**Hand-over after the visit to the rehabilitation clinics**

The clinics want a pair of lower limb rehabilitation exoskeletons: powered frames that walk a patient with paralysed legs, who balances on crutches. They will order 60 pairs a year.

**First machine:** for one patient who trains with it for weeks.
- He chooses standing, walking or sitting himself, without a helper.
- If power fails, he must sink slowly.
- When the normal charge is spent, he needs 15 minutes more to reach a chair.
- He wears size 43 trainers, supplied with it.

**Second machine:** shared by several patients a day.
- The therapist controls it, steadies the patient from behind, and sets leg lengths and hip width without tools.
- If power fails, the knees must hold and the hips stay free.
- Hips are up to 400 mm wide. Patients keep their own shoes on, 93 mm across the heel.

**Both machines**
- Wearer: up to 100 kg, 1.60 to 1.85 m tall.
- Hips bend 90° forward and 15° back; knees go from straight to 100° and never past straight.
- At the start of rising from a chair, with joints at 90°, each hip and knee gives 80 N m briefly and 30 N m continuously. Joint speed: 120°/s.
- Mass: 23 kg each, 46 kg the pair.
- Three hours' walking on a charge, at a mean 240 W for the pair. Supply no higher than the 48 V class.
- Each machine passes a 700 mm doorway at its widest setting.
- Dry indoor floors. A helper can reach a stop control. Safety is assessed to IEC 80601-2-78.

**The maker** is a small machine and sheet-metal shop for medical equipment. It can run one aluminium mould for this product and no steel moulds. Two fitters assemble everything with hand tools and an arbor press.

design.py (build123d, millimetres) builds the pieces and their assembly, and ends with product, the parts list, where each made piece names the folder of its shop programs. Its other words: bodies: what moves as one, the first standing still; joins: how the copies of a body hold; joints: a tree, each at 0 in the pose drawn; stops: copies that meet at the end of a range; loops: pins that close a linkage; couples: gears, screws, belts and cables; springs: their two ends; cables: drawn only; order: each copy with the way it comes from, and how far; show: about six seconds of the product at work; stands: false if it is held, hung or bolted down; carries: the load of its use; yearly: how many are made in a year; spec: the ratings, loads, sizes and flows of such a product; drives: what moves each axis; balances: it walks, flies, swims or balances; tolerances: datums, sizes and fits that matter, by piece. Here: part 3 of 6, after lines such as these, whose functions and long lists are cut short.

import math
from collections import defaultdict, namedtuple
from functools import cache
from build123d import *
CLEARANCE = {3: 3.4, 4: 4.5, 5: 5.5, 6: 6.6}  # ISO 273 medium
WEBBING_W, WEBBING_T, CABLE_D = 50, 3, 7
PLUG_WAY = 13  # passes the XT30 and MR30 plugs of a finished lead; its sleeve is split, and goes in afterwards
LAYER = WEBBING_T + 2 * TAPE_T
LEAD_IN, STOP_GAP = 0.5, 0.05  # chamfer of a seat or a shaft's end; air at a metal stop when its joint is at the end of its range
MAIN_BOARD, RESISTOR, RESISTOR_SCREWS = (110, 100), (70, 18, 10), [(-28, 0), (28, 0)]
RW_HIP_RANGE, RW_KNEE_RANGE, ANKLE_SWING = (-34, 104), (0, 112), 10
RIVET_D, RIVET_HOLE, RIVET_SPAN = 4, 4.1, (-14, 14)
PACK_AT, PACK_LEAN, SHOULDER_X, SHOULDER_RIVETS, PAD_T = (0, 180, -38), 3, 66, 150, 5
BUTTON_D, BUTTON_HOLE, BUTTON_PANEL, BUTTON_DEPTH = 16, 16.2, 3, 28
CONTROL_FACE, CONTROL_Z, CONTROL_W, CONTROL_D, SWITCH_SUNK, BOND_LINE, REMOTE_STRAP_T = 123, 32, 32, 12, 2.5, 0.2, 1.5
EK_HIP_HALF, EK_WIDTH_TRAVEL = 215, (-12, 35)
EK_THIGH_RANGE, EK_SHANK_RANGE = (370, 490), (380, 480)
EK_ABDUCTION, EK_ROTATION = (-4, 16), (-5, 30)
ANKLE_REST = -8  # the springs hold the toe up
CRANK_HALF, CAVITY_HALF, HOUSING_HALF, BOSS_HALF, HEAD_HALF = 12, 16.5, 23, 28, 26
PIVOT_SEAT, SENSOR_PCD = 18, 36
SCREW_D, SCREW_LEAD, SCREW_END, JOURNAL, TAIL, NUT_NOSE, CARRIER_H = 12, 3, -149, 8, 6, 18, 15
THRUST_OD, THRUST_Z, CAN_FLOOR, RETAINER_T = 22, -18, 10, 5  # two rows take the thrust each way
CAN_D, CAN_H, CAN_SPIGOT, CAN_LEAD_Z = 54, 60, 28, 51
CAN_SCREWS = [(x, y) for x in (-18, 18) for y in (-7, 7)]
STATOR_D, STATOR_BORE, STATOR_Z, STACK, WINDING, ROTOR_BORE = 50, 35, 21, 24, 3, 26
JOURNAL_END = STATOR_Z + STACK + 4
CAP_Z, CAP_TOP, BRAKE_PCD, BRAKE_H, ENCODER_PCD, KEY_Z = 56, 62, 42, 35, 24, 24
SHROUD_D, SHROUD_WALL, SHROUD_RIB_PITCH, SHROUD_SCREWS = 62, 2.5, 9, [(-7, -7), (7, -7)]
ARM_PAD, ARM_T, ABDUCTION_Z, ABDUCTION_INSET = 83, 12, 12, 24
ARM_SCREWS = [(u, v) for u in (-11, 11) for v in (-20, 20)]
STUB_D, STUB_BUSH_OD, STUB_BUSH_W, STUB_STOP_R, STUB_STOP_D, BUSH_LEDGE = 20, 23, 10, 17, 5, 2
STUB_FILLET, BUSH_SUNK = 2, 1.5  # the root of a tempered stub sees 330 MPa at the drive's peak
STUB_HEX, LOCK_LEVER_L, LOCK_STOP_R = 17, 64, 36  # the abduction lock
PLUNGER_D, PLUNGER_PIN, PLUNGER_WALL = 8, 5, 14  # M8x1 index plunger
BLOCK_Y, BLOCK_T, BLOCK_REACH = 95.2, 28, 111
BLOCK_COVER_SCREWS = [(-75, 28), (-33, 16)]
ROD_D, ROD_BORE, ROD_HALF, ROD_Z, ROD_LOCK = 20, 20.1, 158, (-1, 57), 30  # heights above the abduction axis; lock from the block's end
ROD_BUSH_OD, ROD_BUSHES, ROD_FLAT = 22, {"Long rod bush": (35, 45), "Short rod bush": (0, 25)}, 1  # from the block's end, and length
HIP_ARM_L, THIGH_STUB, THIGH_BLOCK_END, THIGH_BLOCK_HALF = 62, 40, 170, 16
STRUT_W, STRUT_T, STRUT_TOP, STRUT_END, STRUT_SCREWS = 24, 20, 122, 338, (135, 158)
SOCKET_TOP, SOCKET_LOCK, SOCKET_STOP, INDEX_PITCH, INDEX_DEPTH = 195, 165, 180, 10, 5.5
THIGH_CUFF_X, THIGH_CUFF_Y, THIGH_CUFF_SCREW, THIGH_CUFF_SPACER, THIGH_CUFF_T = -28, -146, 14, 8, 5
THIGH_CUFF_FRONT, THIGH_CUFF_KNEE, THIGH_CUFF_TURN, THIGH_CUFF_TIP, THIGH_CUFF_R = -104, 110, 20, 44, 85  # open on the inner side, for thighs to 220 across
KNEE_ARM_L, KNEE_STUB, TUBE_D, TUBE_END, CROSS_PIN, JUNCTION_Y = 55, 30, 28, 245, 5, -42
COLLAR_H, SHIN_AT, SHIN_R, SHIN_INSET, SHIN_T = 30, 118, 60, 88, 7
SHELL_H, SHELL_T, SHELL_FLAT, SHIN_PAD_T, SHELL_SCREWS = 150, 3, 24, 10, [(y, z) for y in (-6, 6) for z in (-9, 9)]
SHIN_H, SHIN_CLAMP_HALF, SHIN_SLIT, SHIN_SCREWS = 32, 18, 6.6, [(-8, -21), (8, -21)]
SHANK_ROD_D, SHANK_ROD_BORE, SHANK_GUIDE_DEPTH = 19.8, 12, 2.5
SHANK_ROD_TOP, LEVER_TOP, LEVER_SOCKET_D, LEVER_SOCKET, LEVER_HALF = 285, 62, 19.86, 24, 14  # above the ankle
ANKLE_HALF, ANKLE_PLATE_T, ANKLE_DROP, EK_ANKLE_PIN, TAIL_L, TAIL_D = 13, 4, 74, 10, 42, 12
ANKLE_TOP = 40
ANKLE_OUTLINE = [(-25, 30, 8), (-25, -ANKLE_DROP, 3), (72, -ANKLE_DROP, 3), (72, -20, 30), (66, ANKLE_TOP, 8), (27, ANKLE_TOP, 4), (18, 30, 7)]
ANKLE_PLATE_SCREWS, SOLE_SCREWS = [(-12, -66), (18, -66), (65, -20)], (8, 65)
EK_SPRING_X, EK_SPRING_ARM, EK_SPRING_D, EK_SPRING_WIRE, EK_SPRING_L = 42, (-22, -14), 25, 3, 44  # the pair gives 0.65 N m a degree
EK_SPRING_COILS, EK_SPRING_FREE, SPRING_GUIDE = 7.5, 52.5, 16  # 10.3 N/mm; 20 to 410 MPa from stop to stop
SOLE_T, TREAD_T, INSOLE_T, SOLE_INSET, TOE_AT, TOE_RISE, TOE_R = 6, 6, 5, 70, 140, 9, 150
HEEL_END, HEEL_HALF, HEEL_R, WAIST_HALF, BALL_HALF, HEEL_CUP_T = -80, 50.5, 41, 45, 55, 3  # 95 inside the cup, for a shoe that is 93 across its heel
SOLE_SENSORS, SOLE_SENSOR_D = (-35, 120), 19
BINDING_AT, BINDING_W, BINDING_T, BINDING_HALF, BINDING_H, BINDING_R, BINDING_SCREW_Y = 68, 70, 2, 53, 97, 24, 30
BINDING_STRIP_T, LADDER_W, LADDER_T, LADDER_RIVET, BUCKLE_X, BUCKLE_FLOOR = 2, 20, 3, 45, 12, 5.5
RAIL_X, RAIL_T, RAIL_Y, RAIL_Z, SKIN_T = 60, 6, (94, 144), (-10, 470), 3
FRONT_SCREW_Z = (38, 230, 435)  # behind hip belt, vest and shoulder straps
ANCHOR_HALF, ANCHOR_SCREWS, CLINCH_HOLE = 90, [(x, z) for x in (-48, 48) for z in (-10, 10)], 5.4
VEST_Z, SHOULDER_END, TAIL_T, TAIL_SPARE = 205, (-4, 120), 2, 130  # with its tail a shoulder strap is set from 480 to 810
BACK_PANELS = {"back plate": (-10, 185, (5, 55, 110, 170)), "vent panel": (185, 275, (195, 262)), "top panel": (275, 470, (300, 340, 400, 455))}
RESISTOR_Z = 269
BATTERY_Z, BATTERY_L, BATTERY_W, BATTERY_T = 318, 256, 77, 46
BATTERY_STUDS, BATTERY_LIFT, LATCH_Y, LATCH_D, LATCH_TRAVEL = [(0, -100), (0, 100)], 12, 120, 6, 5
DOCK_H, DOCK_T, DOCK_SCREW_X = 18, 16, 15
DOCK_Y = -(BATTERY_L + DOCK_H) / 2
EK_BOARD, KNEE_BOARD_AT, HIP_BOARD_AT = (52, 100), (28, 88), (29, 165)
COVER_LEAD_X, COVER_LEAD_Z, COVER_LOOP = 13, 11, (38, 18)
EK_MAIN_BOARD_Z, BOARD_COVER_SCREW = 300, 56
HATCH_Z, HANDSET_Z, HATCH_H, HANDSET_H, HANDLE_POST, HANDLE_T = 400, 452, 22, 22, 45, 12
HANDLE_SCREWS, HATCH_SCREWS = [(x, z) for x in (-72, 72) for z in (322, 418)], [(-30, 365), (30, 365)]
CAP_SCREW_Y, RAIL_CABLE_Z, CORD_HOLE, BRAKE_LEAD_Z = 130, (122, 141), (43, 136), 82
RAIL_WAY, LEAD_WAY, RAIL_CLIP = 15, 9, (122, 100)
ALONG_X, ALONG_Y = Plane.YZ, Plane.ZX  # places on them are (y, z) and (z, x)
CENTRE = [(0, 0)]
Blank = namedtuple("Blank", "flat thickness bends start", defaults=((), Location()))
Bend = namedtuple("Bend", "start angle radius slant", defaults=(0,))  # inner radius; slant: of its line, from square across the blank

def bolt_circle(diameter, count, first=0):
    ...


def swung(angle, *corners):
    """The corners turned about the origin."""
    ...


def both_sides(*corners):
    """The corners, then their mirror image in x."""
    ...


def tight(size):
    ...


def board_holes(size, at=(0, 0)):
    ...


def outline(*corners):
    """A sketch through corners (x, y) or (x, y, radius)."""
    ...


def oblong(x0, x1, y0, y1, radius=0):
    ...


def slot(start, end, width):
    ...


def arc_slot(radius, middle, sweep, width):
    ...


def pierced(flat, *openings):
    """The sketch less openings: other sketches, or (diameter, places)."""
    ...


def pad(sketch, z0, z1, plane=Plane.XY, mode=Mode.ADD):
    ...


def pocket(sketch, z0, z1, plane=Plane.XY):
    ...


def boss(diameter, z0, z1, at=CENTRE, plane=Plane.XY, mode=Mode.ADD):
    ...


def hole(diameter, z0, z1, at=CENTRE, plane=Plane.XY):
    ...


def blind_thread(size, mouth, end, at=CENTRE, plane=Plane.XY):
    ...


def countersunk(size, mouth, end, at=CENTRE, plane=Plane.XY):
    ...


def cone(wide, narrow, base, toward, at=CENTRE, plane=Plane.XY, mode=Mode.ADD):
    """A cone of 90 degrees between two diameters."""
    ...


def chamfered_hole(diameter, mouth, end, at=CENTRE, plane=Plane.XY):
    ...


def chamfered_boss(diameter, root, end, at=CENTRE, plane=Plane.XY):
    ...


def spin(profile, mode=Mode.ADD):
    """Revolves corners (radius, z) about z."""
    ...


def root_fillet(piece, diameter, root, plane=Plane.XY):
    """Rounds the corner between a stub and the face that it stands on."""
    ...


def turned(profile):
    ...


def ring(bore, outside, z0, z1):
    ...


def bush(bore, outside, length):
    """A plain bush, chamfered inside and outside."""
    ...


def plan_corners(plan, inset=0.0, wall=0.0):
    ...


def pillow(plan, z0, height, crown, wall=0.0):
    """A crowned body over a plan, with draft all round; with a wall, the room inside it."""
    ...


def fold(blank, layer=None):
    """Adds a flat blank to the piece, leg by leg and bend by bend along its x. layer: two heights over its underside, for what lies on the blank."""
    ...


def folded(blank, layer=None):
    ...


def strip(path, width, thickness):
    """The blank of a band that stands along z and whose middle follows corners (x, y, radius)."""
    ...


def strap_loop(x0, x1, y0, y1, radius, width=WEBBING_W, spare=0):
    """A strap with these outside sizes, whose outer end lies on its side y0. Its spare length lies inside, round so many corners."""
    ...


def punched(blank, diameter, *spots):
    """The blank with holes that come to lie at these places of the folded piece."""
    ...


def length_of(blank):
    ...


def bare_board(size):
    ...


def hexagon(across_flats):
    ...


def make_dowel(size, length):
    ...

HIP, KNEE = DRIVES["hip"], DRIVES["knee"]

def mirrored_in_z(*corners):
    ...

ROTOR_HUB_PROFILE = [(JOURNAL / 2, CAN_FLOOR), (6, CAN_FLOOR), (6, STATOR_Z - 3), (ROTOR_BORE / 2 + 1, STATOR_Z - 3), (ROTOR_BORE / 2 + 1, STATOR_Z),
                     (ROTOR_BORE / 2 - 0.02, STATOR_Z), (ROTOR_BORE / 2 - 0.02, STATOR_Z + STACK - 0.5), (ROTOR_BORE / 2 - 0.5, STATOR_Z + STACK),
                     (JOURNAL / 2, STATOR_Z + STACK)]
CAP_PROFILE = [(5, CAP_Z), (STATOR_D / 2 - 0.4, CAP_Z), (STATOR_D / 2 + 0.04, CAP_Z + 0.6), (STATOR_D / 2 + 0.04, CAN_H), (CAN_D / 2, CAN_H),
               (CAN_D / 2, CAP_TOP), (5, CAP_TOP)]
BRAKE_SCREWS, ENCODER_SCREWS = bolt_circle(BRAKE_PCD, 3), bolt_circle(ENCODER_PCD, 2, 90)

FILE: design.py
def ekso_bearing_retainer_blank():
    with BuildSketch() as flat:
        Circle(STATOR_D / 2 - 1.8)
    return Blank(pierced(flat.sketch, (17, CENTRE)), RETAINER_T)


def make_ekso_bearing_retainer():
    with BuildPart() as retainer:
        fold(ekso_bearing_retainer_blank())
        hole(CLEARANCE[4], 0, RETAINER_T, CAN_SCREWS)
    return retainer.part


def make_motor_stator():
    inside, outside, top = STATOR_BORE / 2, STATOR_D / 2 - 0.02, STATOR_Z + STACK
    return turned([(inside, STATOR_Z - WINDING), (outside - 2, STATOR_Z - WINDING, 2), (outside - 2, STATOR_Z), (outside, STATOR_Z), (outside, top), (outside - 2, top),
                   (outside - 2, top + WINDING, 2), (inside, top + WINDING)])


def make_motor_rotor():
    return ring(ROTOR_BORE, STATOR_BORE - 1.2, STATOR_Z, STATOR_Z + STACK)


def make_ekso_rotor_hub():
    with BuildPart() as hub:
        spin(ROTOR_HUB_PROFILE)
        pocket(oblong(0, JOURNAL / 2 + 1, -1, 1), CAN_FLOOR, STATOR_Z + STACK)  # keyway, DIN 6885
    return hub.part


def make_ekso_motor_cap():
    with BuildPart() as cap:
        spin(CAP_PROFILE)
        hole(3, CAP_Z, CAP_TOP, BRAKE_SCREWS + ENCODER_SCREWS)
    return cap.part


def make_motor_encoder_reader():
    with BuildPart() as reader:
        boss(31, CAP_Z - 3, CAP_Z)
        hole(15, CAP_Z - 3, CAP_Z)
        hole(CLEARANCE[3], CAP_Z - 3, CAP_Z, ENCODER_SCREWS)
    return reader.part


def make_motor_encoder_ring():
    return ring(TAIL - 0.02, 14, JOURNAL_END, CAP_Z - 0.5)


def make_knee_brake_body():
    with BuildPart() as body:
        spin([(8, 0), (CAN_D / 2, 0), (CAN_D / 2, BRAKE_H), (8, BRAKE_H), (8, 8), (18, 8), (18, 3), (8, 3)])
        hole(CLEARANCE[3], 0, BRAKE_H, BRAKE_SCREWS)
    return body.part


def make_knee_brake_disc():
    with BuildPart() as disc:
        spin([(TAIL / 2, 1), (7, 1), (7, 3.1), (17.5, 3.1), (17.5, 7.9), (7, 7.9), (7, 11), (TAIL / 2, 11)])
        pad(oblong(TAIL / 2 - 0.5, TAIL / 2 + 1, -2, 2), 1, 11)
    return disc.part


def make_ekso_joint_encoder():
    with BuildPart() as encoder:
        spin([(0, 0), (SENSOR_PCD / 2 + 3.5, 0), (SENSOR_PCD / 2 + 3.5, 2), (14, 2), (13, 5), (0, 5)])
        hole(CLEARANCE[3], 0, 2, bolt_circle(SENSOR_PCD, 2))
    return encoder.part


SHROUD_SEAT = HOUSING_HALF + 3


def motor_shroud(drive, head_half):
    """Half of the ribbed round housing over a motor, with the skirt that lies on the drive's side."""
    r, inner = SHROUD_D / 2, SHROUD_D / 2 - SHROUD_WALL
    skirt = [(-drive.skirt, HEAD_HALF + 2.5, HOUSING_HALF + 2, 4), (-2, r + 0.5, r + 0.5, 15), (10, r + 0.5, r + 0.5, r - 1)]
    with BuildPart() as shroud:
        loft([Pos(0, 0, z) * oblong(-x, x, -y, y, corner) for z, x, y, corner in skirt], ruled=True)
        spin([(0, 10), (r, 10), (r, drive.cover, 14), (0, drive.cover)])
        spin([(0, -1), (inner, -1), (inner, drive.cover - SHROUD_WALL, 11.5), (0, drive.cover - SHROUD_WALL)], Mode.SUBTRACT)
        pocket(oblong(-head_half, head_half, -HOUSING_HALF, HOUSING_HALF), -drive.skirt, 0.3)
        pocket(oblong(-SHROUD_D, SHROUD_D, -SHROUD_D, 0.15), -drive.skirt, drive.cover)
        for z in range(14, min(drive.cover - 14, 104), SHROUD_RIB_PITCH):
            add(ring(SHROUD_D - 1.6, SHROUD_D + 2, z, z + 4.5), mode=Mode.SUBTRACT)
            pocket(oblong(-14, 14, 0, SHROUD_D), z + 1, z + 3.5)
        screws = [(v, u) for u, v in SHROUD_SCREWS]
        hole(CLEARANCE[3], 0, SHROUD_D, screws, ALONG_Y)
        hole(7, SHROUD_SEAT, SHROUD_D, screws, ALONG_Y)
        hole(PLUG_WAY, -SHROUD_D, SHROUD_D, [(0, CAN_LEAD_Z)], ALONG_X)
        if drive is KNEE:
            hole(4, -SHROUD_D, SHROUD_D, [(0, BRAKE_LEAD_Z)], ALONG_X)
    return shroud.part


def make_ekso_hip_motor_cover():
    return motor_shroud(HIP, HEAD_HALF + 0.3)


def make_ekso_knee_motor_cover():
    return motor_shroud(KNEE, SHROUD_D)


def make_ekso_drive_board():
    return bare_board(EK_BOARD)


def make_ekso_main_board():
    return bare_board(MAIN_BOARD)


def make_ekso_board_cover():
    plan, height = (60, 60, -62, 62, 8, 8), 30
    ends = [(0, -BOARD_COVER_SCREW), (0, BOARD_COVER_SCREW)]
    with BuildPart() as cover:
        add(pillow(plan, 0, height, 9))
        add(pillow(plan, 0, height, 9, 2), mode=Mode.SUBTRACT)
        for _, y in ends:
            pad(oblong(-5, 5, y - 5, y + 5, 2), 0, 3)
        hole(CLEARANCE[3], 0, 3, ends)
        hole(6.5, 3, height, ends)
        for x, end, width in ((-COVER_LEAD_X, 1, 11), (COVER_LEAD_X, 1, 11), (-COVER_LEAD_X, -1, 4)):  # open to the rim: the cover goes on over plugged leads
            pocket(slot((-width, x), (COVER_LEAD_Z, x), width), end * 52, end * 70, ALONG_Y)
        hole(LEAD_WAY, -40, 40, [COVER_LOOP], ALONG_X)
    return cover.part


# ---------------------------------------------------------------- Ekso: hips, thighs and shanks
def make_index_plunger_body():
    with BuildPart() as body:
        boss(PLUNGER_D, 0.5 - PLUNGER_WALL, 0)
        pad(hexagon(10), 0, 4)
        hole(PLUNGER_PIN + 0.06, -PLUNGER_WALL, 4)
    return body.part


def make_index_plunger_pin():
    r, tip = PLUNGER_PIN / 2, 0.5 - PLUNGER_WALL - PLUNGER_PIN
    return turned([(0, tip), (r - 0.3, tip), (r, tip + 0.3), (r, 4.3), (5, 4.3), (5, 8), (9, 11), (9, 17, 3), (0, 17)])


def make_stub_bush():
    return bush(STUB_D, STUB_BUSH_OD, STUB_BUSH_W)


def make_rod_bush(name):
    return bush(ROD_BORE, ROD_BUSH_OD, ROD_BUSHES[name][1])


def make_stub_washer():
    return ring(6.4, 26, 0, 3)


STUB_SHOULDER = BLOCK_Y + BLOCK_T + 0.1 - ARM_PAD


def make_ekso_hip_arm():
    """Its stub is the abduction axis, and ends in a hexagon for the lock's lever; x points outward."""
    screws, end = [(ABDUCTION_INSET + u, v) for u, v in ARM_SCREWS], STUB_SHOULDER + PLUNGER_WALL - 0.5
    with BuildPart() as arm:
        pad(outline((-15, -14, 10), (6, -27, 10), (ABDUCTION_INSET + HOUSING_HALF, -27, 5), (ABDUCTION_INSET + HOUSING_HALF, 27, 5), (6, 27, 10), (-15, 14, 10)), 0, ARM_T)
        boss(STUB_D - 0.04, ARM_T, STUB_SHOULDER)
        root_fillet(arm, STUB_D - 0.04, ARM_T)
        pocket(oblong(19, 42, -12, 12, 8.5), 0, ARM_T)
        pad(hexagon(STUB_HEX - 0.08), STUB_SHOULDER, end)
        countersunk(5, ARM_T, 0, screws)
        blind_thread(6, end, end - 11)
    return arm.part


def make_ekso_abduction_lever():
    with BuildPart() as lever:
        pad(outline(*both_sides((19, -17, 15), (8, LOCK_LEVER_L + 9, 8))), 0, PLUNGER_WALL)
        pocket(hexagon(STUB_HEX), 0, PLUNGER_WALL)
        hole(tight(STUB_STOP_D), 0, PLUNGER_WALL, [(0, LOCK_STOP_R)])
        hole(PLUNGER_D, 0, PLUNGER_WALL, [(0, LOCK_LEVER_L)])
    return lever.part


BLOCK_BOTTOM, BLOCK_TOP = -STUB_D / 2 - PLUNGER_WALL, ROD_Z[1] + ROD_D / 2 + PLUNGER_WALL
LEVER_SWEEP, LEVER_LEAN = EK_ABDUCTION[1] - EK_ABDUCTION[0], sum(EK_ABDUCTION) / 2


def make_ekso_hip_block():
    """About the abduction axis; x points outward and y up. Turned over, it serves the other hip."""
    half, lock = BLOCK_T / 2, ROD_LOCK - BLOCK_REACH
    with BuildPart() as block:
        pad(outline((-BLOCK_REACH, BLOCK_BOTTOM + 8, 2), (lock - 14, BLOCK_BOTTOM + 8, 7), (lock - 7, BLOCK_BOTTOM, 3), (24, BLOCK_BOTTOM, 14), (24, 12, 30),
                    (9, BLOCK_TOP - 9, 8), (lock + 18, BLOCK_TOP - 9, 7), (lock + 9, BLOCK_TOP, 3), (lock - 7, BLOCK_TOP, 3), (lock - 14, BLOCK_TOP - 9, 7),
                    (-BLOCK_REACH, BLOCK_TOP - 9, 2), (-BLOCK_REACH, 42, 2), (-84, 42, 8), (-84, 14, 8), (-BLOCK_REACH, 14, 2)), -half, half)
        pocket(oblong(-66, -39, 15, 41, 8), -half, half)
        hole(STUB_D + 1, -half, half)
        chamfered_hole(STUB_BUSH_OD, half, BUSH_LEDGE - half)
        cone(STUB_D + 2.8, STUB_D, -half, half, mode=Mode.SUBTRACT)  # clears the stub's fillet
        for side in (-1, 1):
            pocket(arc_slot(LOCK_STOP_R, 90 + LEVER_LEAN, LEVER_SWEEP, STUB_STOP_D + 0.2), side * half, side * (half - 4.5))
        hole(3, -half, half, BLOCK_COVER_SCREWS)
        hole(PLUNGER_PIN + 0.1, -half, half, [(0, LOCK_LEVER_L)])
        chamfered_hole(ROD_BUSH_OD, -BLOCK_REACH, -19.5, [(z, 0) for z in ROD_Z], ALONG_X)
        hole(PLUNGER_D, BLOCK_TOP, ROD_Z[1], [(0, lock)], ALONG_Y)
        hole(5, BLOCK_BOTTOM, ROD_Z[0], [(0, lock)], ALONG_Y)
    return block.part


def hip_block_cover(side):
    plan, height, front, middle = (132, 132, BLOCK_BOTTOM - 6, BLOCK_TOP + 6, 16, 16), 46, 2 - BLOCK_T / 2, Pos(-31 * side, 0)
    screws, lock = [(side * x, y) for x, y in BLOCK_COVER_SCREWS], side * (ROD_LOCK - BLOCK_REACH)
    with BuildPart() as cover:
        add(middle * pillow(plan, front, height, 16))
        spin([(0, 20), (22, 20), (21, front + height + 2), (16, front + height + 2), (15, front + height + 5), (0, front + height + 5)])
        add(middle * pillow(plan, front, height, 16, 2.5), mode=Mode.SUBTRACT)
        hole(27, 20, front + height + 1.5)
        hole(3, front + height + 3.5, front + height + 5, bolt_circle(18, 2, 90 - 20 * side))
        boss(10, BLOCK_T / 2, front + height - 1, screws)
        hole(CLEARANCE[3], 0, height, screws)
        hole(6.5, BLOCK_T / 2 + 3, height, screws)
        pocket(arc_slot(LOCK_LEVER_L, 90 + side * LEVER_LEAN, LEVER_SWEEP, 20), 25, height)
        pocket(oblong(-side * 105, -side * 86, BLOCK_BOTTOM + 1, BLOCK_TOP - 1), front, BLOCK_T / 2 + 0.5)
        for y in (BLOCK_BOTTOM, BLOCK_TOP):
            pocket(oblong(-side * 105, lock + side * 10, y - 10, y + 10), front, 10)
    return cover.part


def make_ekso_right_hip_cover():
    return hip_block_cover(1)


def make_ekso_left_hip_cover():
    return hip_block_cover(-1)


WIDTH_LOCK = EK_HIP_HALF - ABDUCTION_INSET - BLOCK_REACH + ROD_LOCK


def make_ekso_width_rod():
    with BuildPart() as rod:
        spin(mirrored_in_z((ROD_D / 2, ROD_HALF - 2 * LEAD_IN), (ROD_D / 2 - 2 * LEAD_IN, ROD_HALF), (0, ROD_HALF)))
        for side in (-1, 1):
            pocket(oblong(-ROD_D, ROD_FLAT - ROD_D / 2, -ROD_D, ROD_D), side * RAIL_MIDDLE - 1.8, side * RAIL_MIDDLE + 1.8)  # its set screws place and clock it here
            pocket(slot(*[(side * (WIDTH_LOCK + end), 0) for end in EK_WIDTH_TRAVEL], 5.2), -ROD_D / 2, 3.5 - ROD_D / 2, ALONG_Y)
            hole(PLUNGER_PIN + 0.1, ROD_D / 2, ROD_D / 2 - INDEX_DEPTH, [(side * (WIDTH_LOCK + 11.5 * k), 0) for k in range(-1, 4)], ALONG_Y)
    return rod.part


def make_ekso_thigh_block():
    half, top, neck, front = THIGH_BLOCK_HALF, -HIP_ARM_L - 0.1, -HIP_ARM_L - THIGH_STUB - 0.1, -STUB_D / 2 - PLUNGER_WALL
    with BuildPart() as block:
        pad(outline((17, top, 2), (front, top, 2), (front, -98, 8), (-40, -116, 8), (-40, -THIGH_BLOCK_END, 6), (21, -THIGH_BLOCK_END, 6), (21, -96, 20), (17, -84, 20)), -half, half)
        pocket(oblong(-16.5, 16.5, neck - 16, neck, 3.2), -half, half)
        pocket(oblong(-STRUT_W / 2, STRUT_W / 2, -THIGH_BLOCK_END, neck - 8), 0.075 - STRUT_T / 2, half)
        hole(STUB_D + 1, top, neck, plane=ALONG_Y)
        chamfered_hole(STUB_BUSH_OD, top, neck + BUSH_LEDGE, plane=ALONG_Y)
        pocket(arc_slot(STUB_STOP_R, 270, EK_ROTATION[1] - EK_ROTATION[0], STUB_STOP_D + 0.2), top, top - 4.5, ALONG_Y)
        hole(PLUNGER_D, front, 0, [(-HIP_ARM_L - THIGH_STUB / 2, 0)], ALONG_X)
        countersunk(6, -half, 0, [(0, -y) for y in STRUT_SCREWS])
        for side in (-1, 1):
            blind_thread(4, side * half, side * (half - 10), [(THIGH_CUFF_X, THIGH_CUFF_Y + k * THIGH_CUFF_SCREW) for k in (-1, 1)])
    return block.part


def make_ekso_thigh_strut():
    x, z = STRUT_W / 2 - 0.075, STRUT_T / 2 - 0.075
    settings = range(EK_THIGH_RANGE[0], EK_THIGH_RANGE[1] + 1, INDEX_PITCH)
    with BuildPart() as strut:
        pad(oblong(-x, x, -STRUT_END, -STRUT_TOP, 3), -z, z)
        pocket(slot(*[(0, SOCKET_STOP - length) for length in EK_THIGH_RANGE], 5.2), -z, 3.5 - z)
        hole(6, -z, z, [(0, -y) for y in STRUT_SCREWS])
        hole(PLUNGER_PIN + 0.1, -x, INDEX_DEPTH - x, [(SOCKET_LOCK - length, 5.5) for length in settings], ALONG_X)
    return strut.part


def ekso_cuff_spacer_blank():
    return Blank(oblong(-11, 11, -23, 23, 3), THIGH_CUFF_SPACER)


def make_ekso_cuff_spacer():
    with BuildPart() as spacer:
        fold(ekso_cuff_spacer_blank())
        hole(CLEARANCE[4], 0, THIGH_CUFF_SPACER, [(0, -THIGH_CUFF_SCREW), (0, THIGH_CUFF_SCREW)])
    return spacer.part


def cuff_tip(*corners):
    """Corners (inward, onward) from the thigh cuff's free end, in its plan: x points back and y inward from the spacer."""
    return [(THIGH_CUFF_FRONT + x, THIGH_CUFF_KNEE + y, *r) for x, y, *r in swung(-THIGH_CUFF_TURN, *[(u, THIGH_CUFF_TIP + v, *r) for u, v, *r in corners])]


def cuff_path(inset, short):
    front, near, radius = THIGH_CUFF_FRONT + inset, THIGH_CUFF_T / 2 + inset, THIGH_CUFF_R - inset
    return [(12, near), (front, near, radius - 20), (front, THIGH_CUFF_KNEE - inset * math.tan(math.radians(THIGH_CUFF_TURN / 2)), radius), *cuff_tip((inset, -short))]


CUFF_RIVET_X, CUFF_BAR = 0, 12  # the strap's slot lies so far from the free end
THIGH_CUFF_SPOTS = {x: [(x, THIGH_CUFF_T, k * THIGH_CUFF_SCREW) for k in (-1, 1)] for x in (THIGH_CUFF_X, CUFF_RIVET_X)}


def ekso_thigh_cuff_blank():
    cuff = strip(cuff_path(0, 0), 70, THIGH_CUFF_T)
    eye = length_of(cuff) - CUFF_BAR
    return cuff._replace(flat=pierced(cuff.flat, oblong(eye - 3, eye + 3, -WEBBING_W / 2 - 1, WEBBING_W / 2 + 1, 2)))


def make_ekso_thigh_cuff():
    with BuildPart() as cuff:
        fold(ekso_thigh_cuff_blank())
        for x, diameter in ((THIGH_CUFF_X, CLEARANCE[4]), (CUFF_RIVET_X, RIVET_HOLE)):
            hole(diameter, 0, THIGH_CUFF_T, [(z, x) for *_, z in THIGH_CUFF_SPOTS[x]], ALONG_Y)
    return cuff.part


def ekso_thigh_pad_blank():
    return punched(strip(cuff_path((THIGH_CUFF_T + PAD_T) / 2, CUFF_BAR + 5), 74, PAD_T), 9, *sum(THIGH_CUFF_SPOTS.values(), []))


def make_ekso_thigh_pad():
    return folded(ekso_thigh_pad_blank())


def ekso_thigh_strap_blank():
    """Riveted to the cuff, it goes behind the thigh, through the cuff's slot and back on itself, where hook and loop closes it."""
    half, turn, back, inner = WEBBING_T / 2, 1.5 * WEBBING_T, 44, 146
    outside = -THIGH_CUFF_T / 2 - half - 1
    round_bar = cuff_tip((18, -CUFF_BAR, 12), (outside, -CUFF_BAR, turn), (outside, half + 0.5, turn), (16, half + 0.5, 12))
    strap = strip([(CUFF_RIVET_X - 14, -half), (back, -half, 28), (back, inner, 45), *round_bar, (back + LAYER, inner + LAYER, 45 + LAYER), (back + LAYER, 28)], WEBBING_W, WEBBING_T)
    return punched(strap, RIVET_HOLE, *[(x, -half, z) for x, _, z in THIGH_CUFF_SPOTS[CUFF_RIVET_X]])


def make_ekso_thigh_strap():
    return folded(ekso_thigh_strap_blank())


SHANK_LOCK, COLLAR_HALF = TUBE_END - COLLAR_H / 2, STUB_D / 2 + PLUNGER_WALL


def make_ekso_shank_tube():
    """Shank pieces stand along z with x forward."""
    with BuildPart() as tube:
        boss(TUBE_D, -TUBE_END, -KNEE_ARM_L)
        hole(STUB_D, -TUBE_END, -KNEE_ARM_L)
        cone(STUB_D + 2 * STUB_FILLET, STUB_D - 1, -KNEE_ARM_L, -TUBE_END, mode=Mode.SUBTRACT)
        hole(CROSS_PIN, -TUBE_D, TUBE_D, [(-KNEE_ARM_L - KNEE_STUB / 2, 0)], ALONG_Y)
        hole(PLUNGER_D + 0.2, -TUBE_D, 0, [(0, -SHANK_LOCK)], ALONG_X)
        hole(CLEARANCE[5], 0, TUBE_D, [(0, -SHANK_LOCK)], ALONG_X)
    return tube.part


def make_ekso_shank_collar():
    with BuildPart() as collar:
        pad(oblong(-COLLAR_HALF, COLLAR_HALF, -17, 17, 10), -COLLAR_H / 2, COLLAR_H / 2)
        hole(TUBE_D + 0.1, -COLLAR_H / 2, COLLAR_H / 2)
        hole(PLUNGER_D, -TUBE_D, 0, plane=ALONG_X)
        hole(5, 0, TUBE_D, plane=ALONG_X)
    return collar.part


SHANK_ROD_SKIN = [(SHANK_ROD_D / 2 - 0.3, LEVER_TOP - LEVER_SOCKET), (SHANK_ROD_D / 2, LEVER_TOP - LEVER_SOCKET + 1), (SHANK_ROD_D / 2, SHANK_ROD_TOP - 1),
                  (SHANK_ROD_D / 2 - 0.3, SHANK_ROD_TOP)]


def make_ekso_shank_strut():
    settings = range(EK_SHANK_RANGE[0], EK_SHANK_RANGE[1] + 1, INDEX_PITCH)
    with BuildPart() as strut:
        spin([*SHANK_ROD_SKIN, (SHANK_ROD_BORE / 2, SHANK_ROD_TOP), (SHANK_ROD_BORE / 2, LEVER_TOP - LEVER_SOCKET)])
        pocket(slot(*[(0, length - SHANK_LOCK) for length in EK_SHANK_RANGE], 5.2), STUB_D / 2 - SHANK_GUIDE_DEPTH, STUB_D / 2, ALONG_X)
        hole(PLUNGER_PIN + 0.1, -STUB_D / 2, INDEX_DEPTH - STUB_D / 2, [(0, length - SHANK_LOCK) for length in settings], ALONG_X)
        hole(CROSS_PIN, -STUB_D, STUB_D, [(LEVER_TOP - LEVER_SOCKET / 2, 0)], ALONG_Y)
    return strut.part

def make_ekso_shin_bracket():
    """A slit clamp and its arm in one; x points forward and y inward from the shank tube. 975 N on the pad are 70 MPa in the arm."""
    half, side, tip = SHIN_H / 2, SHIN_CLAMP_HALF, SHIN_INSET + 16
    with BuildPart() as bracket:
        pad(outline((-28, -side, 2), (16, -side, 16), (38, 17, 20), (SHIN_R + SHIN_T + 3, 43, 24), (SHIN_R + SHIN_T, 72, 30), (SHIN_R + SHIN_T, tip, 3), (SHIN_R, tip, 3),
                    (SHIN_R, 50, 24), (16, side, 10), (-28, side, 2)), -half, half)
        hole(TUBE_D + 0.05, -half, half)
        pocket(oblong(-30, 0, -SHIN_SLIT / 2, SHIN_SLIT / 2), -half, half)
        hole(CLEARANCE[6], -side, 0, SHIN_SCREWS, ALONG_Y)
        hole(6, 0, side, SHIN_SCREWS, ALONG_Y)
        hole(4, SHIN_R, SHIN_R + SHIN_T, [(SHIN_INSET + y, z) for y, z in SHELL_SCREWS], ALONG_X)
    return bracket.part


def shin_layer(outside, thickness, overhang=0):
    """A U round the front of the shin, with a flat where it lies on the bracket."""
    r, end = outside - thickness / 2, -overhang
    return strip([(end, -r), (r, -r, r - SHELL_FLAT / 2), (r, r, r - SHELL_FLAT / 2), (end, r)], SHELL_H + 2 * overhang, thickness)


def ekso_shin_shell_blank():
    return shin_layer(SHIN_R, SHELL_T)


def make_ekso_shin_shell():
    """It spreads 975 N over the whole pad, with 0.07 MPa. Its screws are sunk flush, under the foam."""
    with BuildPart() as shell:
        fold(ekso_shin_shell_blank())
        countersunk(4, SHIN_R - SHELL_T, SHIN_R, SHELL_SCREWS, ALONG_X)
    return shell.part


def ekso_shin_pad_blank():
    return shin_layer(SHIN_R - SHELL_T, SHIN_PAD_T, overhang=4)


def make_ekso_shin_pad():
    return folded(ekso_shin_pad_blank())


def ekso_shin_strap_blank():
    r = SHIN_R + WEBBING_T
    return strap_loop(-r - 20, r, -r - LAYER, r, r - (SHELL_FLAT + WEBBING_T) / 2, 55, spare=1)


def make_ekso_shin_strap():
    return folded(ekso_shin_strap_blank())


# ---------------------------------------------------------------- Ekso: ankle and foot (x back, y up)
SPRING_SEAT_T, BUSH_FLANGE = 2, 1
SPRING_FLOOR, SPRING_ROOF = EK_SPRING_ARM[0] - EK_SPRING_L - SPRING_SEAT_T, EK_SPRING_ARM[1] + EK_SPRING_L + SPRING_SEAT_T
SPRING_SEAT_PROFILE = [(0, 0), (EK_SPRING_D / 2, 0), (EK_SPRING_D / 2, SPRING_SEAT_T), (9, SPRING_SEAT_T), (9, 5), (8, 6), (0, 6)]


def make_ekso_ankle_lever():
    low, high, tip, r = *EK_SPRING_ARM, EK_SPRING_X + EK_SPRING_D / 2, TAIL_D / 2
    with BuildPart() as lever:
        pad(outline((15, LEVER_TOP, 2), (-15, LEVER_TOP, 2), (-15, 34, 8), (-11, 22, 20),
                    *swung(ANKLE_REST, (-11, -6, 20), (-r, -24, 20), (-r, -TAIL_L - r, 3), (r, -TAIL_L - r, 3), (r, low, 7), (tip, low, 1), (tip, high, 1), (26, high, 7)),
                    (11, 2, 10), (11, 22, 20), (15, 34, 8)), -LEVER_HALF, LEVER_HALF)
        for side in (-1, 1):
            pocket(oblong(-30, 60, -60, 36), side * (ANKLE_HALF - BUSH_FLANGE - 0.1), side * LEVER_HALF)
        hole(EK_ANKLE_PIN + 2, -LEVER_HALF, LEVER_HALF)
        hole(tight(SPRING_GUIDE), low, high, [(0, EK_SPRING_X)], Plane(Rot(0, 0, ANKLE_REST) * ALONG_Y.location))
        chamfered_hole(LEVER_SOCKET_D, LEVER_TOP, LEVER_TOP - LEVER_SOCKET, plane=ALONG_Y)
        hole(tight(CROSS_PIN), -LEVER_HALF, LEVER_HALF, [(0, LEVER_TOP - LEVER_SOCKET / 2)])
    return lever.part


def make_ankle_bush():
    bore, seat = EK_ANKLE_PIN / 2 + 0.02, EK_ANKLE_PIN / 2 + 1
    return turned([(bore, -8), (seat - 0.3, -8), (seat, -7.5), (seat, 0), (9, 0), (9, BUSH_FLANGE), (bore + 0.3, BUSH_FLANGE), (bore, BUSH_FLANGE - 0.3)])


def make_ekso_ankle_frame():
    (x0, y0), (x1, y1) = swung(ANKLE_SWING, *[(TAIL_D / 2 + STOP_GAP, y) for y in (-33, -TAIL_L - 13)])
    with BuildPart() as frame:
        pad(outline(*ANKLE_OUTLINE), -ANKLE_HALF, ANKLE_HALF)
        pocket(outline((-30, ANKLE_TOP), (-30, 14), (-19, 14, 2), (-x0, y0, 10), (-x1, y1, 3.2), (x1, y1, 3.2), (x0, y0, 1), (24.5, y0, 2), (24.5, SPRING_FLOOR, 3.2),
                       (59, SPRING_FLOOR, 3.2), (59, SPRING_ROOF, 3.2), (27, SPRING_ROOF, 2), (27, ANKLE_TOP)), -ANKLE_HALF, ANKLE_HALF)
        hole(4, -ANKLE_HALF, ANKLE_HALF, ANKLE_PLATE_SCREWS)
        hole(6, SPRING_ROOF, ANKLE_TOP, [(0, EK_SPRING_X)], ALONG_Y)
        blind_thread(6, -ANKLE_DROP, 14 - ANKLE_DROP, [(0, x) for x in SOLE_SCREWS], ALONG_Y)
    return frame.part


def ekso_ankle_plate_blank():
    return Blank(pierced(outline(*ANKLE_OUTLINE), (CLEARANCE[4], ANKLE_PLATE_SCREWS)), ANKLE_PLATE_T)


def make_ekso_ankle_plate():
    with BuildPart() as plate:
        fold(ekso_ankle_plate_blank())
        hole(tight(EK_ANKLE_PIN), 0, ANKLE_PLATE_T)
    return plate.part


def make_ekso_ankle_spring():
    return ring(EK_SPRING_D - 2 * EK_SPRING_WIRE, EK_SPRING_D, 0, EK_SPRING_L)


def make_spring_guide():
    return make_dowel(SPRING_GUIDE, SPRING_GUIDE)


def make_ekso_spring_seat():
    return turned(SPRING_SEAT_PROFILE)


def sole_blank(thickness, top, side=0, inset=0):
    """A layer of the foot, x forward; top is its height over the sole plate's, side where the ankle's tab lies."""
    heel, waist, ball, tab = HEEL_HALF - inset, WAIST_HALF - inset, BALL_HALF - inset, SOLE_INSET + ANKLE_HALF + ANKLE_PLATE_T
    front = [(85, waist, 60), (TOE_AT - 15, ball, 60), (225 - inset, ball, ball - 6)]
    plain = [(HEEL_END + inset, heel, HEEL_R - inset), (10, heel, 60), (40, waist, 60), *front]
    tabbed = [(HEEL_END, tab, 5), (27, tab, 5), (40, waist, 10), *front]
    lower, upper = (tabbed if side < 0 else plain), (tabbed if side > 0 else plain)
    return Blank(outline(*[(x, -y, r) for x, y, r in lower], *reversed(upper)), thickness, [Bend(TOE_AT, TOE_RISE, TOE_R - top)])


def sole_plate_blank(side):
    """Windows lighten it where it carries little: between insole and tread."""
    plate = sole_blank(SOLE_T, 0, side)
    paired = [oblong(x0, x1, k * y0, k * y1, 6) for x0, x1, y0, y1 in ((-71, -50, 3, 25), (76, 104, 4, 22), (108, 135, 16, 38), (170, 204, 17, 39)) for k in (-1, 1)]
    return plate._replace(flat=pierced(plate.flat, *paired, oblong(170, 216, -11, 11, 6), oblong(-44, -8, -side * 15, -side * 39, 6)))


def sole_plate(side):
    with BuildPart() as plate:
        fold(sole_plate_blank(side))
        hole(CLEARANCE[6], 0, SOLE_T, [(-x, side * SOLE_INSET) for x in SOLE_SCREWS])
        hole(3, 0, SOLE_T, BINDING_SCREWS)
    return plate.part


STRIP_SCREWS = [(x, 0) for x in (-25, 0, 25)]
BINDING_SCREWS = [(BINDING_AT + x, side * BINDING_SCREW_Y) for side in (-1, 1) for x, _ in STRIP_SCREWS]


def make_ekso_left_sole():
    return sole_plate(1)


def make_ekso_right_sole():
    return sole_plate(-1)


def ekso_tread_blank():
    return sole_blank(TREAD_T, -SOLE_T)


def make_ekso_tread():
    return folded(ekso_tread_blank())


def insole_blank(side):
    insole = sole_blank(INSOLE_T, INSOLE_T, inset=HEEL_CUP_T)
    channels = oblong(*SOLE_SENSORS, -2, 2), slot((SOLE_SENSORS[0], 0), (25, side * 50), 5)  # for the sensors' leads
    notches = [oblong(BINDING_AT - BINDING_W / 2 - 1, BINDING_AT + BINDING_W / 2 + 1, k * (BINDING_SCREW_Y - 11), k * 60, 2) for k in (-1, 1)]  # the binding's ends lie below its top
    return insole._replace(flat=pierced(insole.flat, *channels, *notches, (SOLE_SENSOR_D + 1, [(x, 0) for x in SOLE_SENSORS])))


def make_ekso_left_insole():
    return folded(insole_blank(1))


def make_ekso_right_insole():
    return folded(insole_blank(-1))


def ekso_heel_cup_blank():
    x, y, r = HEEL_END + HEEL_CUP_T / 2, HEEL_HALF - HEEL_CUP_T / 2, HEEL_R - HEEL_CUP_T / 2
    return strip([(-15, y), (x, y, r), (x, -y, r), (-15, -y)], 40, HEEL_CUP_T)


def make_ekso_heel_cup():
    return folded(ekso_heel_cup_blank())


def ekso_heel_loop_blank():
    return strip([(-1, 16), (-1, 74, 6), (17, 74, 6), (4, 44, 8), (4, 16)], 12, 2)


def make_ekso_heel_loop():
    return folded(ekso_heel_loop_blank())


BUCKLE_AT, TONGUE_H = (BUCKLE_X, BINDING_H + BINDING_T / 2, 0), BINDING_H - 6
LADDER_H, LADDER_PITCH = BUCKLE_AT[1] + BUCKLE_FLOOR + LADDER_T / 2, 4


def binding_flap(side, height, end):
    """Half of the binding, seen along the foot with x outward: clamped to the sole, it rises beside the shoe and lies over it."""
    x, low = side * BINDING_HALF, BINDING_T / 2
    flap = strip([(side * (BINDING_SCREW_Y - 10), low), (x, low, 8), (x, height, BINDING_R), (end, height)], BINDING_W, BINDING_T)
    return punched(flap, CLEARANCE[3], *[(side * BINDING_SCREW_Y, low, z) for z, _ in STRIP_SCREWS])


def ekso_binding_blank():
    return punched(binding_flap(1, BINDING_H, -2), CLEARANCE[4], BUCKLE_AT)


def make_ekso_binding():
    return folded(ekso_binding_blank())


def ekso_binding_tongue_blank():
    """It carries the ladder strap, and slides under the outer flap as the ratchet draws it in."""
    return punched(binding_flap(-1, TONGUE_H, 26), RIVET_HOLE, (-BINDING_HALF, LADDER_RIVET, 0))


def make_ekso_binding_tongue():
    return folded(ekso_binding_tongue_blank())


def ekso_binding_strip_blank():
    return Blank(oblong(-BINDING_W / 2, BINDING_W / 2, -8, 8, 4), BINDING_STRIP_T)


def make_ekso_binding_strip():
    with BuildPart() as piece:
        fold(ekso_binding_strip_blank())
        countersunk(3, BINDING_STRIP_T, 0, STRIP_SCREWS)
    return piece.part


def ratchet_tooth(x, top):
    return outline((x - 1.5, top), (x + 1.5, top - 1), (x + 1.5, top + 0.5), (x - 1.5, top + 0.5))


def make_ladder_strap():
    x = -BINDING_HALF - (BINDING_T + LADDER_T) / 2
    with BuildPart() as strap:
        fold(punched(strip([(x, LADDER_RIVET - 10), (x, LADDER_H, 32), (BUCKLE_X + 44, LADDER_H)], LADDER_W, LADDER_T), RIVET_HOLE, (x, LADDER_RIVET, 0)))
        for k in range(-7, 10):  # the teeth stop short of the bend
            pocket(ratchet_tooth(BUCKLE_X + k * LADDER_PITCH, LADDER_H + LADDER_T / 2), -7, 7)
    return strap.part


def make_ratchet_buckle():
    with BuildPart() as buckle:
        pad(outline((-12, 0), (12, 0), (16, 12, 3), (42, 30, 2), (38, 35, 2), (4, 17, 6), (-12, 14, 4)), -13, 13)
        pocket(oblong(20, 35, 12, 40), -7, 7)
        pocket(oblong(-13, 20, BUCKLE_FLOOR, BUCKLE_FLOOR + LADDER_T + 0.3), -LADDER_W / 2 - 0.3, LADDER_W / 2 + 0.3)
        pad(ratchet_tooth(0, BUCKLE_FLOOR + LADDER_T), -6.5, 6.5)  # the pawl
        hole(4, 0, BUCKLE_FLOOR, plane=ALONG_Y)
    return buckle.part


# ---------------------------------------------------------------- Ekso: torso (flat pieces are drawn as seen from behind)
ROD_Y, RAIL_MIDDLE = BLOCK_Y + BLOCK_T / 2, RAIL_X + RAIL_T / 2
BATTERY_Y = RAIL_Y[0] + BATTERY_T / 2 + 1
CAP_SCREW_Z = (RAIL_Z[0] + 6, RAIL_Z[1] - 6)
DOCK_SCREWS, HARNESS_SCREWS = both_sides((DOCK_SCREW_X, DOCK_Y)), [(x, height + z) for height in FRONT_SCREW_Z for x, z in ANCHOR_SCREWS]


def on_rails(heights):
    return [(side * RAIL_MIDDLE, z) for side in (-1, 1) for z in heights]


def ekso_torso_rail_blank():
    ways = (RAIL_WAY, [(BATTERY_Y, z) for z in RAIL_CABLE_Z])
    windows = [oblong(BATTERY_Y - 13, BATTERY_Y + 13, BATTERY_Z + side * 8, BATTERY_Z + side * 88, 8) for side in (-1, 1)]
    dock = Pos(BATTERY_Y, BATTERY_Z + DOCK_Y) * oblong(-9, 9, -5.5, 5.5, 2)  # passes the XT60 plug of the dock's lead
    return Blank(pierced(oblong(*RAIL_Y, *RAIL_Z, 1), ways, dock, *windows), RAIL_T)


def make_ekso_torso_rail():
    with BuildPart() as rail:
        fold(ekso_torso_rail_blank())
        hole(ROD_BORE, 0, RAIL_T, [(ROD_Y, ABDUCTION_Z + z) for z in ROD_Z])
        hole(4, 0, RAIL_T, [RAIL_CLIP, *[(BATTERY_Y + x, BATTERY_Z + y) for x, y in BATTERY_STUDS + DOCK_SCREWS]])
        hole(LATCH_D + 0.4, 0, RAIL_T, [(BATTERY_Y, BATTERY_Z + LATCH_Y)])
        hole(CLEARANCE[3], 0, RAIL_T, [(CAP_SCREW_Y, z) for z in CAP_SCREW_Z])
        hole(3, RAIL_Y[0], ROD_Y, [(ABDUCTION_Z + z, RAIL_T / 2) for z in ROD_Z], ALONG_X)
        blind_thread(3, RAIL_Y[0], RAIL_Y[0] + 7, [(z, RAIL_T / 2) for z in FRONT_SCREW_Z], ALONG_X)
        blind_thread(3, RAIL_Y[1], RAIL_Y[1] - 7, [(z, RAIL_T / 2) for *_, heights in BACK_PANELS.values() for z in heights], ALONG_X)
    return rail.part


def make_rail_grommet():
    r, half = RAIL_WAY / 2, RAIL_T / 2
    return turned(mirrored_in_z((r, half), (r + 1.2, half), (r + 1, half + 1.2), (r - 1.3, half + 1.2)))


HIP_BOARDS = [(side * HIP_BOARD_AT[0], HIP_BOARD_AT[1]) for side in (-1, 1)]


def ekso_front_plate_blank():
    return Blank(pierced(oblong(-RAIL_MIDDLE - 6, RAIL_MIDDLE + 6, *RAIL_Z, 4), (CLEARANCE[3], on_rails(FRONT_SCREW_Z))), SKIN_T)


def make_ekso_front_plate():
    with BuildPart() as plate:
        fold(ekso_front_plate_blank())
        hole(3, 0, SKIN_T, board_holes(MAIN_BOARD, (0, EK_MAIN_BOARD_Z)) + [p for at in HIP_BOARDS for p in board_holes(EK_BOARD, at)])
        hole(CLINCH_HOLE, 0, SKIN_T, HARNESS_SCREWS)
    return plate.part


def make_clinch_nut():
    return turned([(2, -2.2), (CLINCH_HOLE / 2, -2.2), (CLINCH_HOLE / 2, 0), (4, 0), (4, 2), (2, 2)])


def ekso_back_plate_blank():
    low, high, screws = BACK_PANELS["back plate"]
    return Blank(pierced(outline(*both_sides((68, low, 5), (68, 105, 30), (79, 150, 30), (79, high - 0.3, 1))), (CLEARANCE[3], on_rails(screws))), SKIN_T)


def ekso_vent_panel_blank():
    low, high, screws = BACK_PANELS["vent panel"]
    vents = [slot((8 * k, low + 13), (8 * k, high - 13), 4.5) for k in range(-7, 8)]
    return Blank(pierced(oblong(-79, 79, low, high - 0.3, 1), *vents, (CLEARANCE[3], on_rails(screws) + [(x, RESISTOR_Z) for x, _ in RESISTOR_SCREWS])), SKIN_T)


def ekso_top_panel_blank():
    low, high, screws = BACK_PANELS["top panel"]
    return Blank(pierced(oblong(-79, 79, low, high, 2), (CLEARANCE[3], on_rails(screws) + HATCH_SCREWS), (CLEARANCE[5], HANDLE_SCREWS),
                         oblong(-30, 30, HATCH_Z - 20, HATCH_Z + 30, 6)), SKIN_T)


def make_ekso_back_plate():
    return folded(ekso_back_plate_blank())


def make_ekso_vent_panel():
    return folded(ekso_vent_panel_blank())


def make_ekso_top_panel():
    return folded(ekso_top_panel_blank())


def make_ekso_handle():
    """The therapist's grip: a U on four posts, with room for the fingers under it."""
    with BuildPart() as handle:
        pad(outline(*both_sides((52, 330, 20), (70, 310, 6), (84, 320, 6), (68, 372, 80), (83, 427, 6), (62, 427, 6), (50, 380, 60), (54, 348, 12))), 0, HANDLE_T)
        countersunk(5, HANDLE_T, 0, HANDLE_SCREWS)
    return handle.part


def make_handle_post():
    return ring(5, 12, 0, HANDLE_POST)


DOCK_MAGNETS, DOCK_PEGS, PEG_D = [(x, 0) for x in (-30, -10, 10, 30)], [(-20, 0), (20, 0)], 6  # the pegs keep the handset from sliding off


def make_ekso_computer_cover():
    plan = (96, 88, HATCH_Z - 50, RAIL_Z[1], 10, 16)
    magnets = [(x, HANDSET_Z + y) for x, y in DOCK_MAGNETS]
    with BuildPart() as cover:
        add(pillow(plan, 0, HATCH_H, 10))
        add(pillow((52, 52, HATCH_Z - 38, HANDSET_Z - 24, 8, 8), HATCH_H - 1, 3.5, 3))
        add(pillow(plan, 0, HATCH_H, 10, 2.5), mode=Mode.SUBTRACT)
        hole(38, HATCH_H + 2, HATCH_H + 3, [(0, HATCH_Z + 4)])  # recesses for badge and plate
        pocket(slot((-17, HATCH_Z - 26), (17, HATCH_Z - 26), 8), HATCH_H + 2, HATCH_H + 3)
        boss(9, 0, HATCH_H - 1, HATCH_SCREWS)
        boss(10, HATCH_H - 5, HATCH_H - 1, magnets)
        chamfered_boss(PEG_D, HATCH_H - 1, HATCH_H + 3, [(x, HANDSET_Z + y) for x, y in DOCK_PEGS])
        hole(4, 0, 8, HATCH_SCREWS)
        hole(6.1, HATCH_H - 3, HATCH_H, magnets)
    return cover.part


def make_insert():
    return ring(3, 4, -4, 0)


HANDSET_PLAN, DISPLAY, KEYPAD_X = (172, 164, -22, 22, 16, 16), (-62, 16, -11, 11), 50
HANDSET_INLET = Plane((-85, 0, 9), z_dir=(-1, 0, 0))
COIL_D, COIL_PITCH, COIL_AT, COIL_LEG, COIL_BOW = 11, 5, (-124, -160, 6), 120, 16  # the cord's coils hang in a U


def make_ekso_handset_shell():
    with BuildPart() as shell:
        add(pillow(HANDSET_PLAN, 1, HANDSET_H, 7))
        add(pillow(HANDSET_PLAN, 1, HANDSET_H, 7, 2.5), mode=Mode.SUBTRACT)
        pocket(oblong(*DISPLAY, 2), HANDSET_H - 3, HANDSET_H + 1)
        hole(6, HANDSET_H - 3, HANDSET_H + 1, [(KEYPAD_X, 0)])
        boss(14, -4, 0, plane=HANDSET_INLET)
        hole(LEAD_WAY, -8, 0, plane=HANDSET_INLET)
    return shell.part


def ekso_handset_back_blank():
    return Blank(pierced(outline(*plan_corners(HANDSET_PLAN)), (PEG_D + 0.6, DOCK_PEGS)), 1)


def make_ekso_handset_back():
    return folded(ekso_handset_back_blank())


def make_handset_display():
    x0, x1, y0, y1 = DISPLAY
    with BuildPart() as display:
        pad(oblong(x0 - 3, x1 + 3, y0 - 2.5, y1 + 2.5), HANDSET_H - 7, HANDSET_H - 1.5)
        pad(oblong(x0 + 0.3, x1 - 0.3, y0 + 0.3, y1 - 0.3, 2), HANDSET_H - 1.5, HANDSET_H + 0.5)
    return display.part


def make_handset_keypad():
    with BuildPart() as keypad:
        pad(oblong(-24, 24, -13, 13, 8), 0, 1)
        boss(7, 1, 3, [(-17, 0), (-7, 8), (-7, 0), (-7, -8), (3, 0), (17, 0)])
    return keypad.part


def torso_cap(half_top, height):
    """A hollow end of the case, standing on the rails' ends, with two lugs between them."""
    outer = RAIL_X + RAIL_T + 2
    with BuildPart() as cap:
        pad(outline(*both_sides((outer, 0), (half_top, height, 8))), -RAIL_Y[1] - SKIN_T, SKIN_T - RAIL_Y[0], Plane.XZ)
        pocket(outline(*both_sides((RAIL_X - 8, 0), (half_top - 10, height - 4, 3))), 1 - RAIL_Y[1], -1 - RAIL_Y[0], Plane.XZ)
        for side in (-1, 1):
            pad(oblong(side * (RAIL_X - 8), side * RAIL_X, CAP_SCREW_Y - 6, CAP_SCREW_Y + 6), -12, 0)
            hole(4, side * (RAIL_X - 8), side * RAIL_X, [(CAP_SCREW_Y, -6)], ALONG_X)
    return cap.part


TOP_CAP_H, WELL_Y, WELL_FLOOR = 16, 119, 4  # the stop button's collar stands in a well, its whole head above the rim
EK_SWITCH_AT = (-43, 132)  # the main switch is sunk in the cap


def make_ekso_top_cap():
    with BuildPart() as cap:
        add(torso_cap(62, TOP_CAP_H))
        pad(oblong(3, TOP_CAP_H - 2, -20, 20, 2), RAIL_Y[1], RAIL_Y[1] + SKIN_T + 1, ALONG_Y)
        pad(slot((-13, WELL_Y), (13, WELL_Y), 44), WELL_FLOOR - BUTTON_PANEL, TOP_CAP_H)
        pocket(slot((-13, WELL_Y), (13, WELL_Y), 38), WELL_FLOOR, TOP_CAP_H)
        hole(BUTTON_HOLE + 0.2, WELL_FLOOR - BUTTON_PANEL, WELL_FLOOR, [(0, WELL_Y)])
        hole(LEAD_WAY, 0, TOP_CAP_H, [CORD_HOLE])
        boss(24, TOP_CAP_H - 8, TOP_CAP_H, [EK_SWITCH_AT])
        hole(CONTROL_D + 0.2, 0, TOP_CAP_H, [EK_SWITCH_AT])
        hole(18, TOP_CAP_H - SWITCH_SUNK, TOP_CAP_H, [EK_SWITCH_AT])
    return cap.part


def make_cord_grip():
    return turned([(2, -7), (LEAD_WAY / 2, -7), (LEAD_WAY / 2 + 0.6, -4.1), (LEAD_WAY / 2, -4.1), (LEAD_WAY / 2, 0), (6, 0), (3.5, 14), (2, 14)])


def make_ekso_bottom_cap():
    return torso_cap(48, 32)


VEST_BACK = RAIL_Y[0] - SKIN_T - WEBBING_T - PAD_T


def ekso_anchor_strap_blank():
    """Bolted to the frame. Box stitches go through its ends, the back pad and the belt, vest or shoulder strap in front."""
    return Blank(pierced(oblong(-ANCHOR_HALF, ANCHOR_HALF, -WEBBING_W / 2, WEBBING_W / 2, 10), (CLEARANCE[4], ANCHOR_SCREWS), (7, on_rails([0]))), WEBBING_T)


def make_ekso_anchor_strap():
    return folded(ekso_anchor_strap_blank())


def ekso_back_pad_blank():
    return Blank(pierced(outline(*both_sides((105, -20, 25), (125, 300, 200), (90, 465, 40))), (13, HARNESS_SCREWS)), PAD_T)


def make_ekso_back_pad():
    return folded(ekso_back_pad_blank())


def ekso_hip_belt_blank():
    return strap_loop(-150, 150, -62, VEST_BACK, 62, 110, spare=2)


def make_ekso_hip_belt():
    return folded(ekso_hip_belt_blank())


def ekso_vest_blank():
    return strap_loop(-135, 135, 18, VEST_BACK, 26, 130, spare=4)


def make_ekso_vest():
    return folded(ekso_vest_blank())


def ekso_shoulder_strap_blank():
    """In (y, z) from the hips: up from the back pad, over, and down in front of the vest to its buckle."""
    back = VEST_BACK - PAD_T / 2
    return strip([(back, 410), (back, 486, 12), (58, 486, 14), (40, 370, 200), (SHOULDER_END[0], 270, 150), SHOULDER_END], 62, PAD_T)


def make_ekso_shoulder_strap():
    return folded(ekso_shoulder_strap_blank())


SHOULDER_BUCKLE, ADJUSTER_BAR = (SHOULDER_END[0] - PAD_T / 2, SHOULDER_END[1]), (-8, -2, -22, -16)


def make_strap_buckle_socket():
    """Its flange is sewn to the strap, which lies on x = 0; y is up."""
    with BuildPart() as socket:
        pad(outline((0, 0), (0, 46), (-2, 46, 1), (-2, 36), (-10, 33, 3), (-10, 0, 1)), -16, 16)
        pocket(oblong(-8, -2, 0, 30), -14, 14)
        pocket(oblong(-8, -2, 10, 24), -16, 16)
    return socket.part
